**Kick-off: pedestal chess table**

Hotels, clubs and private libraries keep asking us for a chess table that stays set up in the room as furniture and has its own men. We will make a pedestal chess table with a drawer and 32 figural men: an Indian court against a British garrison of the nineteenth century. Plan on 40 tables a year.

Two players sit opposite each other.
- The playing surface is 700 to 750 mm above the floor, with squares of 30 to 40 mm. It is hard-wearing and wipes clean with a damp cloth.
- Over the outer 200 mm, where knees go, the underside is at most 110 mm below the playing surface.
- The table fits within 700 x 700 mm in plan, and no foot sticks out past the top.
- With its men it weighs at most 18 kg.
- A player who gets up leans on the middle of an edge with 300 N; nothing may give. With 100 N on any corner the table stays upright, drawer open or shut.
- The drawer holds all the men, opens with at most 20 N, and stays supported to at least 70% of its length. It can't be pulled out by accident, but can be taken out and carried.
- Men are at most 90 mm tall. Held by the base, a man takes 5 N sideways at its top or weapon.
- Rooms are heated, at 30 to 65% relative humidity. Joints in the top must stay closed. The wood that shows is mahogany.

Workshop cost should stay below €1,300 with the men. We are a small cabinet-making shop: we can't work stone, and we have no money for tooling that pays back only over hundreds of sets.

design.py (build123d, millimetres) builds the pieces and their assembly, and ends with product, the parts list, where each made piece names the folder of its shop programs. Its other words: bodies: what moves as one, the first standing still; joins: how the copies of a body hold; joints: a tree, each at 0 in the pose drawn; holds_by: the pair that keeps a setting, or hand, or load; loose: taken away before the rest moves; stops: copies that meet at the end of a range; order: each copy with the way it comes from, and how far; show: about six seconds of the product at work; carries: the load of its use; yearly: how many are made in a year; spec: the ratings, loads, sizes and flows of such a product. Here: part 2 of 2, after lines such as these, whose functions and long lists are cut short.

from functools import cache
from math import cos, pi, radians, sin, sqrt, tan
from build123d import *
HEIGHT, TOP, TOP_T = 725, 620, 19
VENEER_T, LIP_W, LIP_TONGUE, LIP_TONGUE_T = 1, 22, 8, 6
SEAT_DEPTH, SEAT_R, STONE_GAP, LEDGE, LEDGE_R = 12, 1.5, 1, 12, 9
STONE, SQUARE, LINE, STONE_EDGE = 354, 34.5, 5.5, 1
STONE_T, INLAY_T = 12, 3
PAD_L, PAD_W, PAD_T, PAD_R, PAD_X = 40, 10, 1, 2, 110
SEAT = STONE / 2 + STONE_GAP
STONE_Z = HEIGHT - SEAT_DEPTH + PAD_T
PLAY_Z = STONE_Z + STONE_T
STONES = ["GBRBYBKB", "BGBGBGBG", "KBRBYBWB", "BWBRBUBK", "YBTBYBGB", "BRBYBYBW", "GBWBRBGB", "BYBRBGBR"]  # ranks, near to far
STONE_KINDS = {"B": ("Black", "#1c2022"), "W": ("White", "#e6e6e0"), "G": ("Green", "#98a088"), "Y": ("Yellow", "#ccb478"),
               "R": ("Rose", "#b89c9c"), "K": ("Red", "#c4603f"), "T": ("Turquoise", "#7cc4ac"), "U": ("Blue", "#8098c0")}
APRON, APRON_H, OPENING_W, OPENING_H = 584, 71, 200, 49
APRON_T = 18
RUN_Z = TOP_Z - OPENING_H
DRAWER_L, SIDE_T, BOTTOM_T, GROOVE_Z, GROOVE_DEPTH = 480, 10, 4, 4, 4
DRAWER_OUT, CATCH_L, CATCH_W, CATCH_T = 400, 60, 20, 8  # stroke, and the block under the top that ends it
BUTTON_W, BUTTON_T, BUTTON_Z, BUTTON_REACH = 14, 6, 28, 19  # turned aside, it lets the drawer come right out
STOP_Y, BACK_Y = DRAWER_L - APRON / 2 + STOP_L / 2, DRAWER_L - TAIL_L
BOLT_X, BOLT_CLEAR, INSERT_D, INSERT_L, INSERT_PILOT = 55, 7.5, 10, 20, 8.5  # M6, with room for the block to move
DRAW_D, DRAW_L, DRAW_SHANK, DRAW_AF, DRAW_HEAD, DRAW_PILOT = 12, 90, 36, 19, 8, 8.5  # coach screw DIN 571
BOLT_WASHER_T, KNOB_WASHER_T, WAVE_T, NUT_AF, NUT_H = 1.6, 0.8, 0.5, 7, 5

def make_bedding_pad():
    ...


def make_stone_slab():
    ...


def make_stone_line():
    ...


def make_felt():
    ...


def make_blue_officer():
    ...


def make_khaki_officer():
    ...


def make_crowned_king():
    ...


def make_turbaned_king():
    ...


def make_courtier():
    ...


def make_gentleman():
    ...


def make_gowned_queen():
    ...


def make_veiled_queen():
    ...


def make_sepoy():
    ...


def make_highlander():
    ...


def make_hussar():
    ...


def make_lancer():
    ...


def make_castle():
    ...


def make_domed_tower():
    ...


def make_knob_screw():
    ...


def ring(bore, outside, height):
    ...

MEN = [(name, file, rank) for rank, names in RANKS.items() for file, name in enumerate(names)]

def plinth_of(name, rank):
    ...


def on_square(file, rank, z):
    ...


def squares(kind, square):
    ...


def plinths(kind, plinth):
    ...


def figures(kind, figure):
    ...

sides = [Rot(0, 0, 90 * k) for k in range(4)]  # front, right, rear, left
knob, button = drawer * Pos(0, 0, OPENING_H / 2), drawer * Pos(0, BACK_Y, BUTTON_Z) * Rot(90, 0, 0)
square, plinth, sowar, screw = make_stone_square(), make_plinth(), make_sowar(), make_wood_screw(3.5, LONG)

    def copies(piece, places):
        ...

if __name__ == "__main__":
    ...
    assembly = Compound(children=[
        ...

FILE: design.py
        knob * Pos(0, APRON_T) * Rot(-90, 0, 0) * ring(4.3, 9, KNOB_WASHER_T),  # Knob washer-1
        knob * Pos(0, APRON_T + KNOB_WASHER_T) * Rot(-90, 0, 0) * ring(4.3, 9, WAVE_T),  # Knob spring washer-1

        knob * Pos(0, APRON_T + KNOB_WASHER_T + WAVE_T) * Rot(-90, 0, 0) * make_knob_screw(),  # Knob screw-1
        *copies(make_bedding_pad(), [side * Pos(x, LEDGE / 2 - SEAT, STONE_Z - PAD_T) for side in sides for x in (-PAD_X, PAD_X)]),  # Bedding pad
        Pos(0, 0, STONE_Z) * make_stone_slab(),  # Stone slab-1
        *copies(make_stone_line(), [side * Pos(LINE / 2, -4 * SQUARE - LINE / 2, PLAY_Z - INLAY_T) for side in sides]),  # Stone line
        *squares("B", square),  # Black square
        *squares("W", square),  # White square
        *squares("G", square),  # Green square
        *squares("Y", square),  # Yellow square
        *squares("R", square),  # Rose square
        *squares("K", square),  # Red square
        *squares("T", square),  # Turquoise square
        *squares("U", square),  # Blue square
        *copies(make_felt(), [on_square(file, rank, 0) for name, file, rank in MEN]),  # Felt
        *plinths("Dark plinth", plinth),  # Dark plinth
        *plinths("Light plinth", plinth),  # Light plinth
        *figures("Domed tower", make_domed_tower()),  # Domed tower
        *figures("Dark sowar", sowar),  # Dark sowar
        *figures("White sowar", sowar),  # White sowar
        *figures("Courtier", make_courtier()),  # Courtier
        *figures("Turbaned king", make_turbaned_king()),  # Turbaned king
        *figures("Veiled queen", make_veiled_queen()),  # Veiled queen
        *figures("Gentleman", make_gentleman()),  # Gentleman
        *figures("Sepoy", make_sepoy()),  # Sepoy
        *figures("Highlander", make_highlander()),  # Highlander
        *figures("Castle", make_castle()),  # Castle
        *figures("Hussar", make_hussar()),  # Hussar
        *figures("Lancer", make_lancer()),  # Lancer
        *figures("Blue officer", make_blue_officer()),  # Blue officer
        *figures("Khaki officer", make_khaki_officer()),  # Khaki officer
        *figures("Crowned king", make_crowned_king()),  # Crowned king
        *figures("Gowned queen", make_gowned_queen()),  # Gowned queen
    ])


def names(piece, count):
    return [f"{piece}-{k + 1}" for k in range(count)]


def numbered(kinds):
    return [f"{kind}-{kinds[:k + 1].count(kind)}" for k, kind in enumerate(kinds)]


def made(material, finish, *pieces):
    return {piece: {"folder": piece.lower().replace(" ", "_"), "material": material, "finish": finish} for piece in pieces}


def put(way, travel, *copies):
    return {"put": list(copies), "from": way, "travel": travel}


def glue(ones, others):
    return [[one, other, "glue"] for one, other in zip(ones, others)]


ABOVE, BELOW, FRONT, REAR, LEFT, RIGHT = (0, 0, 1), (0, 0, -1), (0, -1, 0), (0, 1, 0), (-1, 0, 0), (1, 0, 0)
PAINTS = {"Domed tower": "#d4ccb0", "Dark sowar": "#252b38", "White sowar": "#cfd0cc", "Courtier": "#24407c", "Turbaned king": "#c4c8c4",
          "Veiled queen": "#c46470", "Gentleman": "#161c24", "Sepoy": "#8c2830", "Highlander": "#77704c", "Castle": "#28322f",
          "Hussar": "#50565a", "Lancer": "#5c3038", "Blue officer": "#222e4c", "Khaki officer": "#a8946c", "Crowned king": "#902830",
          "Gowned queen": "#8c6464"}
BOARD = "inlaid marble chessboard 354 x 354 x 12"
felts, bases, men = names("Felt", 32), numbered([plinth_of(name, rank) for name, _, rank in MEN]), numbered([name for name, *_ in MEN])
stones, lines = numbered([STONE_KINDS[kind][0] + " square" for kind in "".join(STONES)]), names("Stone line", 4)
legs, lippings, leaves, keys = names("Leg", 4), names("Lipping", 4), names("Veneer", 4), names("Corner spline", 4)
aprons = ["Front apron-1", "Side apron-1", "Rear apron-1", "Side apron-2"]
drawer_sides = ["Left drawer side-1", "Right drawer side-1"]
near_pawn, far_pawn = MEN.index(("Sepoy", 3, 1)), MEN.index(("Highlander", 4, 6))

product = {
    "name": "Pedestal chess table",
    "yearly": 40,
    "pieces": {
        **made("mahogany", "mahogany", "Column", "Leg", "Foot pad", "Head block", "Lipping", "Veneer", "Front apron", "Rear apron", "Side apron", "Drawer front"),
        **made("beech", "beech", "Guide", "Kicker", "Stop", "Catch", "Corner block"),
        **made("mahogany", "mahogany", "Left drawer side", "Right drawer side", "Drawer back", "Turn button"),
        **made("plywood", "plywood", "Top board", "Bearer", "Corner spline"),
        **made("plywood", "mahogany", "Drawer bottom"),  # bought faced with mahogany
        **made("steel DC01", "zinc steel", "Spider"),
        **made("spring steel", "blackened steel", "Clip"),
        **made("brass C360", "brass", "Knob"),
        **made("cork", "cork", "Bedding pad"),
        **made("felt", "dark green felt", "Felt"),
        "Dark plinth": {"folder": "plinth", "material": "mahogany", "finish": "#3c1c1e varnish"},
        "Light plinth": {"folder": "plinth", "material": "mahogany", "finish": "#b45c20 varnish"},
        **{name: {"folder": "sowar" if "sowar" in name else name.lower().replace(" ", "_"), "material": "resin", "finish": colour + " paint"}
           for name, colour in PAINTS.items()},
        "Stone slab": {"bought": BOARD, "material": "marble", "finish": STONE_KINDS["B"][1] + " marble", "grams": 3390},
        "Stone line": {"bought": BOARD, "material": "marble", "finish": STONE_KINDS["W"][1] + " marble", "grams": 12.5},
        **{name + " square": {"bought": BOARD, "material": "marble", "finish": colour + " marble", "grams": 9.6} for name, colour in STONE_KINDS.values()},
        "Insert": {"bought": "screw-in insert for wood M6 x 20", "material": "steel", "finish": "zinc steel", "grams": 6,
                   "threads": [{"male": True, "d": INSERT_D, "pitch": -2.5, "from": [0, 0, 0], "to": [0, 0, INSERT_L]},
                               {"male": False, "d": 6, "pitch": 1, "from": [0, 0, 0], "to": [0, 0, INSERT_L]}]},
        "Draw screw": {"bought": "coach screw DIN 571, 12 x 90", "material": "steel", "finish": "zinc steel", "grams": 80,
                       "threads": [{"male": True, "d": DRAW_D, "pitch": -5, "from": [0, 0, -DRAW_SHANK], "to": [0, 0, -DRAW_L]}]},
        "Draw washer": {"bought": "timber washer DIN 1052, 14 x 58 x 6", "material": "steel", "finish": "zinc steel", "grams": 117},
        "Bolt": {"bought": "ISO4017 M6x80"}, "Bolt spring washer": {"bought": "DIN137 M6"},
        "Bolt washer": {"bought": "large washer ISO 7093, 6.4 x 18 x 1.6", "material": "steel", "finish": "zinc steel", "grams": 2.8},
        "Knob screw": {"bought": "ISO7045 M4x25"}, "Knob washer": {"bought": "ISO7089 M4"}, "Knob spring washer": {"bought": "DIN137 M4"},
        "Button screw": {"bought": "ISO7045 M4x25"}, "Button washer": {"bought": "ISO7089 M4"}, "Button spring washer": {"bought": "DIN137 M4"},
        "Button nut": {"bought": "ISO10511 M4"},
        "Spider screw": {"bought": "TAPPING 3.5x25"}, "Clip screw": {"bought": "TAPPING 3.5x16"},
        "Kicker screw": {"bought": "WOOD 3.5x25"}, "Stop screw": {"bought": "WOOD 3.5x25"}, "Bottom screw": {"bought": "WOOD 3x16"}},
    "bodies": {
        "table": [],
        "drawer": ["Drawer front-1", *drawer_sides, "Drawer back-1", "Drawer bottom-1", "Bottom screw-1",
                   "Button screw-1", "Button spring washer-1", "Button washer-1", "Button nut-1",
                   "Knob-1", "Knob washer-1", "Knob spring washer-1", "Knob screw-1"],
        "button": ["Turn button-1"],
        "near pawn": [felts[near_pawn], bases[near_pawn], men[near_pawn]],
        "far pawn": [felts[far_pawn], bases[far_pawn], men[far_pawn]]},
    "joins": [
        *glue(legs, ["Column-1"] * 4), *glue(names("Foot pad", 4), legs), ["Head block-1", "Column-1", "glue"],
        *glue(aprons[::2] + names("Guide", 2) + names("Stop", 2), ["Bearer-1"] * 6),
        *glue(aprons, aprons[1:] + aprons[:1]), *glue(keys, aprons), *glue(keys, aprons[3:] + aprons[:3]),
        *glue(names("Corner block", 4), aprons), *glue(names("Corner block", 4), aprons[3:] + aprons[:3]),
        *glue(lippings + leaves + ["Catch-1"], ["Top board-1"] * 9), *glue(lippings, lippings[1:] + lippings[:1]), *glue(leaves, lippings),
        *glue(drawer_sides * 2, ["Drawer front-1"] * 2 + ["Drawer back-1"] * 2),
        *glue(names("Bedding pad", 8), ["Top board-1"] * 8), *[["Stone slab-1", pad, "rests"] for pad in names("Bedding pad", 8)],
        *glue(stones + lines, ["Stone slab-1"] * len(stones + lines)), *glue(felts, bases), *glue(men, bases),
        *[[felts[k], stones[8 * rank + file], "rests"] for k, (_, file, rank) in enumerate(MEN) if k not in (near_pawn, far_pawn)]],
    "joints": [
        {"name": "drawer", "type": "slide", "on": "table", "moves": "drawer", "at": [0, -APRON / 2, RUN_Z], "axis": FRONT, "range": [0, DRAWER_OUT]},
        {"name": "button", "type": "hinge", "on": "drawer", "moves": "button", "at": [0, BACK_Y - APRON / 2, RUN_Z + BUTTON_Z], "axis": FRONT,
         "holds_by": ["Button spring washer-1", "Turn button-1"]},
        # All 32 men stand free and can be lifted to any square
        *[{"name": name, "type": "slide", "on": "table", "moves": name, "at": list(on_square(*MEN[k][1:], 0).position), "axis": way,
           "range": [0, 2 * SQUARE], "loose": True} for name, k, way in (("near pawn", near_pawn, REAR), ("far pawn", far_pawn, FRONT))]],
    "stops": [{"joint": "drawer", "at": 0, "between": ["Drawer back-1", "Stop-1"]},
              {"joint": "drawer", "at": DRAWER_OUT, "between": ["Turn button-1", "Catch-1"]}],
    "order": [
        put(ABOVE, 50, "Column-1"),
        put(BELOW, 100, *legs), put(BELOW, 20, "Spider-1"), put(BELOW, 40, *names("Spider screw", 8)),
        put(BELOW, 20, *names("Foot pad", 4)),  # the four soles are first dressed level on a flat plate
        put(ABOVE, 80, "Head block-1"), put(ABOVE, 20, "Draw washer-1"), put(ABOVE, 100, "Draw screw-1"),
        {"group": "case", "steps": [
            put(ABOVE, 30, "Bearer-1"), put(BELOW, 30, *names("Insert", 4)),
            put(ABOVE, 30, *names("Guide", 2), *names("Stop", 2)), put(ABOVE, 40, *names("Stop screw", 2)),
            put(ABOVE, 30, *names("Kicker", 2)), put(ABOVE, 40, *names("Kicker screw", 6)),
            put(REAR, 30, "Rear apron-1"), put(FRONT, 30, *keys[2:]), put(FRONT, 30, *aprons[1::2]), put(FRONT, 30, *keys[:2]),
            put(FRONT, 40, "Front apron-1"), put(ABOVE, 80, *names("Corner block", 4))]},
        put(ABOVE, 30, "@case"), put(BELOW, 20, *names("Bolt washer", 4)), put(BELOW, 20, *names("Bolt spring washer", 4)),
        put(BELOW, 100, *names("Bolt", 4)),
        {"group": "drawer", "steps": [
            put(ABOVE, 50, "Drawer front-1"), put(FRONT, 30, "Knob-1"), put(REAR, 20, "Knob washer-1"),
            put(REAR, 20, "Knob spring washer-1"), put(REAR, 40, "Knob screw-1"),
            put(LEFT, 20, drawer_sides[0]), put(RIGHT, 20, "Drawer back-1"), put(RIGHT, 20, drawer_sides[1]),
            put(REAR, DRAWER_L, "Drawer bottom-1"), put(BELOW, 30, "Bottom screw-1"),
            put(FRONT, 20, "Turn button-1"), put(FRONT, 20, "Button spring washer-1"), put(FRONT, 40, "Button screw-1"),
            put(REAR, 20, "Button washer-1"), put(REAR, 20, "Button nut-1")]},
        put(FRONT, DRAWER_L + 20, "@drawer"),
        {"group": "top", "steps": [  # the lippings are flushed before the veneer is pressed on; the top is then sanded and lacquered as one
            put(ABOVE, 30, "Top board-1"), *[put(way, 20, lipping) for way, lipping in zip((FRONT, RIGHT, REAR, LEFT), lippings)],
            put(ABOVE, 10, *leaves[::2]), put(ABOVE, 10, *leaves[1::2]), put(BELOW, 20, "Catch-1")]},
        put(ABOVE, 30, "@top"),
        *[put(way, 20, *names("Clip", 8)[2 * k:2 * k + 2]) for k, way in enumerate((REAR, LEFT, FRONT, RIGHT))],
        put(BELOW, 30, *names("Clip screw", 8)),
        {"group": "stone board", "steps": [  # it is bought cemented and polished; these steps are the stone shop's
            put(ABOVE, 30, "Stone slab-1"), put(ABOVE, 10, *lines[::2]), put(ABOVE, 10, *lines[1::2]),
            *[put(ABOVE, 10, *[stones[8 * rank + file] for rank in range(a, 8, 2) for file in range(b, 8, 2)]) for a in (0, 1) for b in (0, 1)]]},
        put(ABOVE, 30, *names("Bedding pad", 8)), put(ABOVE, 30, "@stone board"),
        {"group": "men", "steps": [put(ABOVE, 30, *bases), put(ABOVE, 30, *men), put(BELOW, 10, *felts)]},
        put(ABOVE, 100, "@men")],  # the men are set up one by one
    "show": [{"move": {"near pawn": 2 * SQUARE}, "seconds": 1}, {"move": {"far pawn": 2 * SQUARE}, "seconds": 1},
             {"move": {"drawer": DRAWER_OUT}, "seconds": 2}, {"move": {"drawer": 0}, "seconds": 2}],
    "carries": [{"on": ["Top board-1"], "newtons": 300}],
    "spec": {"size": [TOP, TOP, None], "loads": [{"on": "Top board-1", "newtons": 100, "way": BELOW, "at": [280, -285, HEIGHT - VENEER_T]}]}}
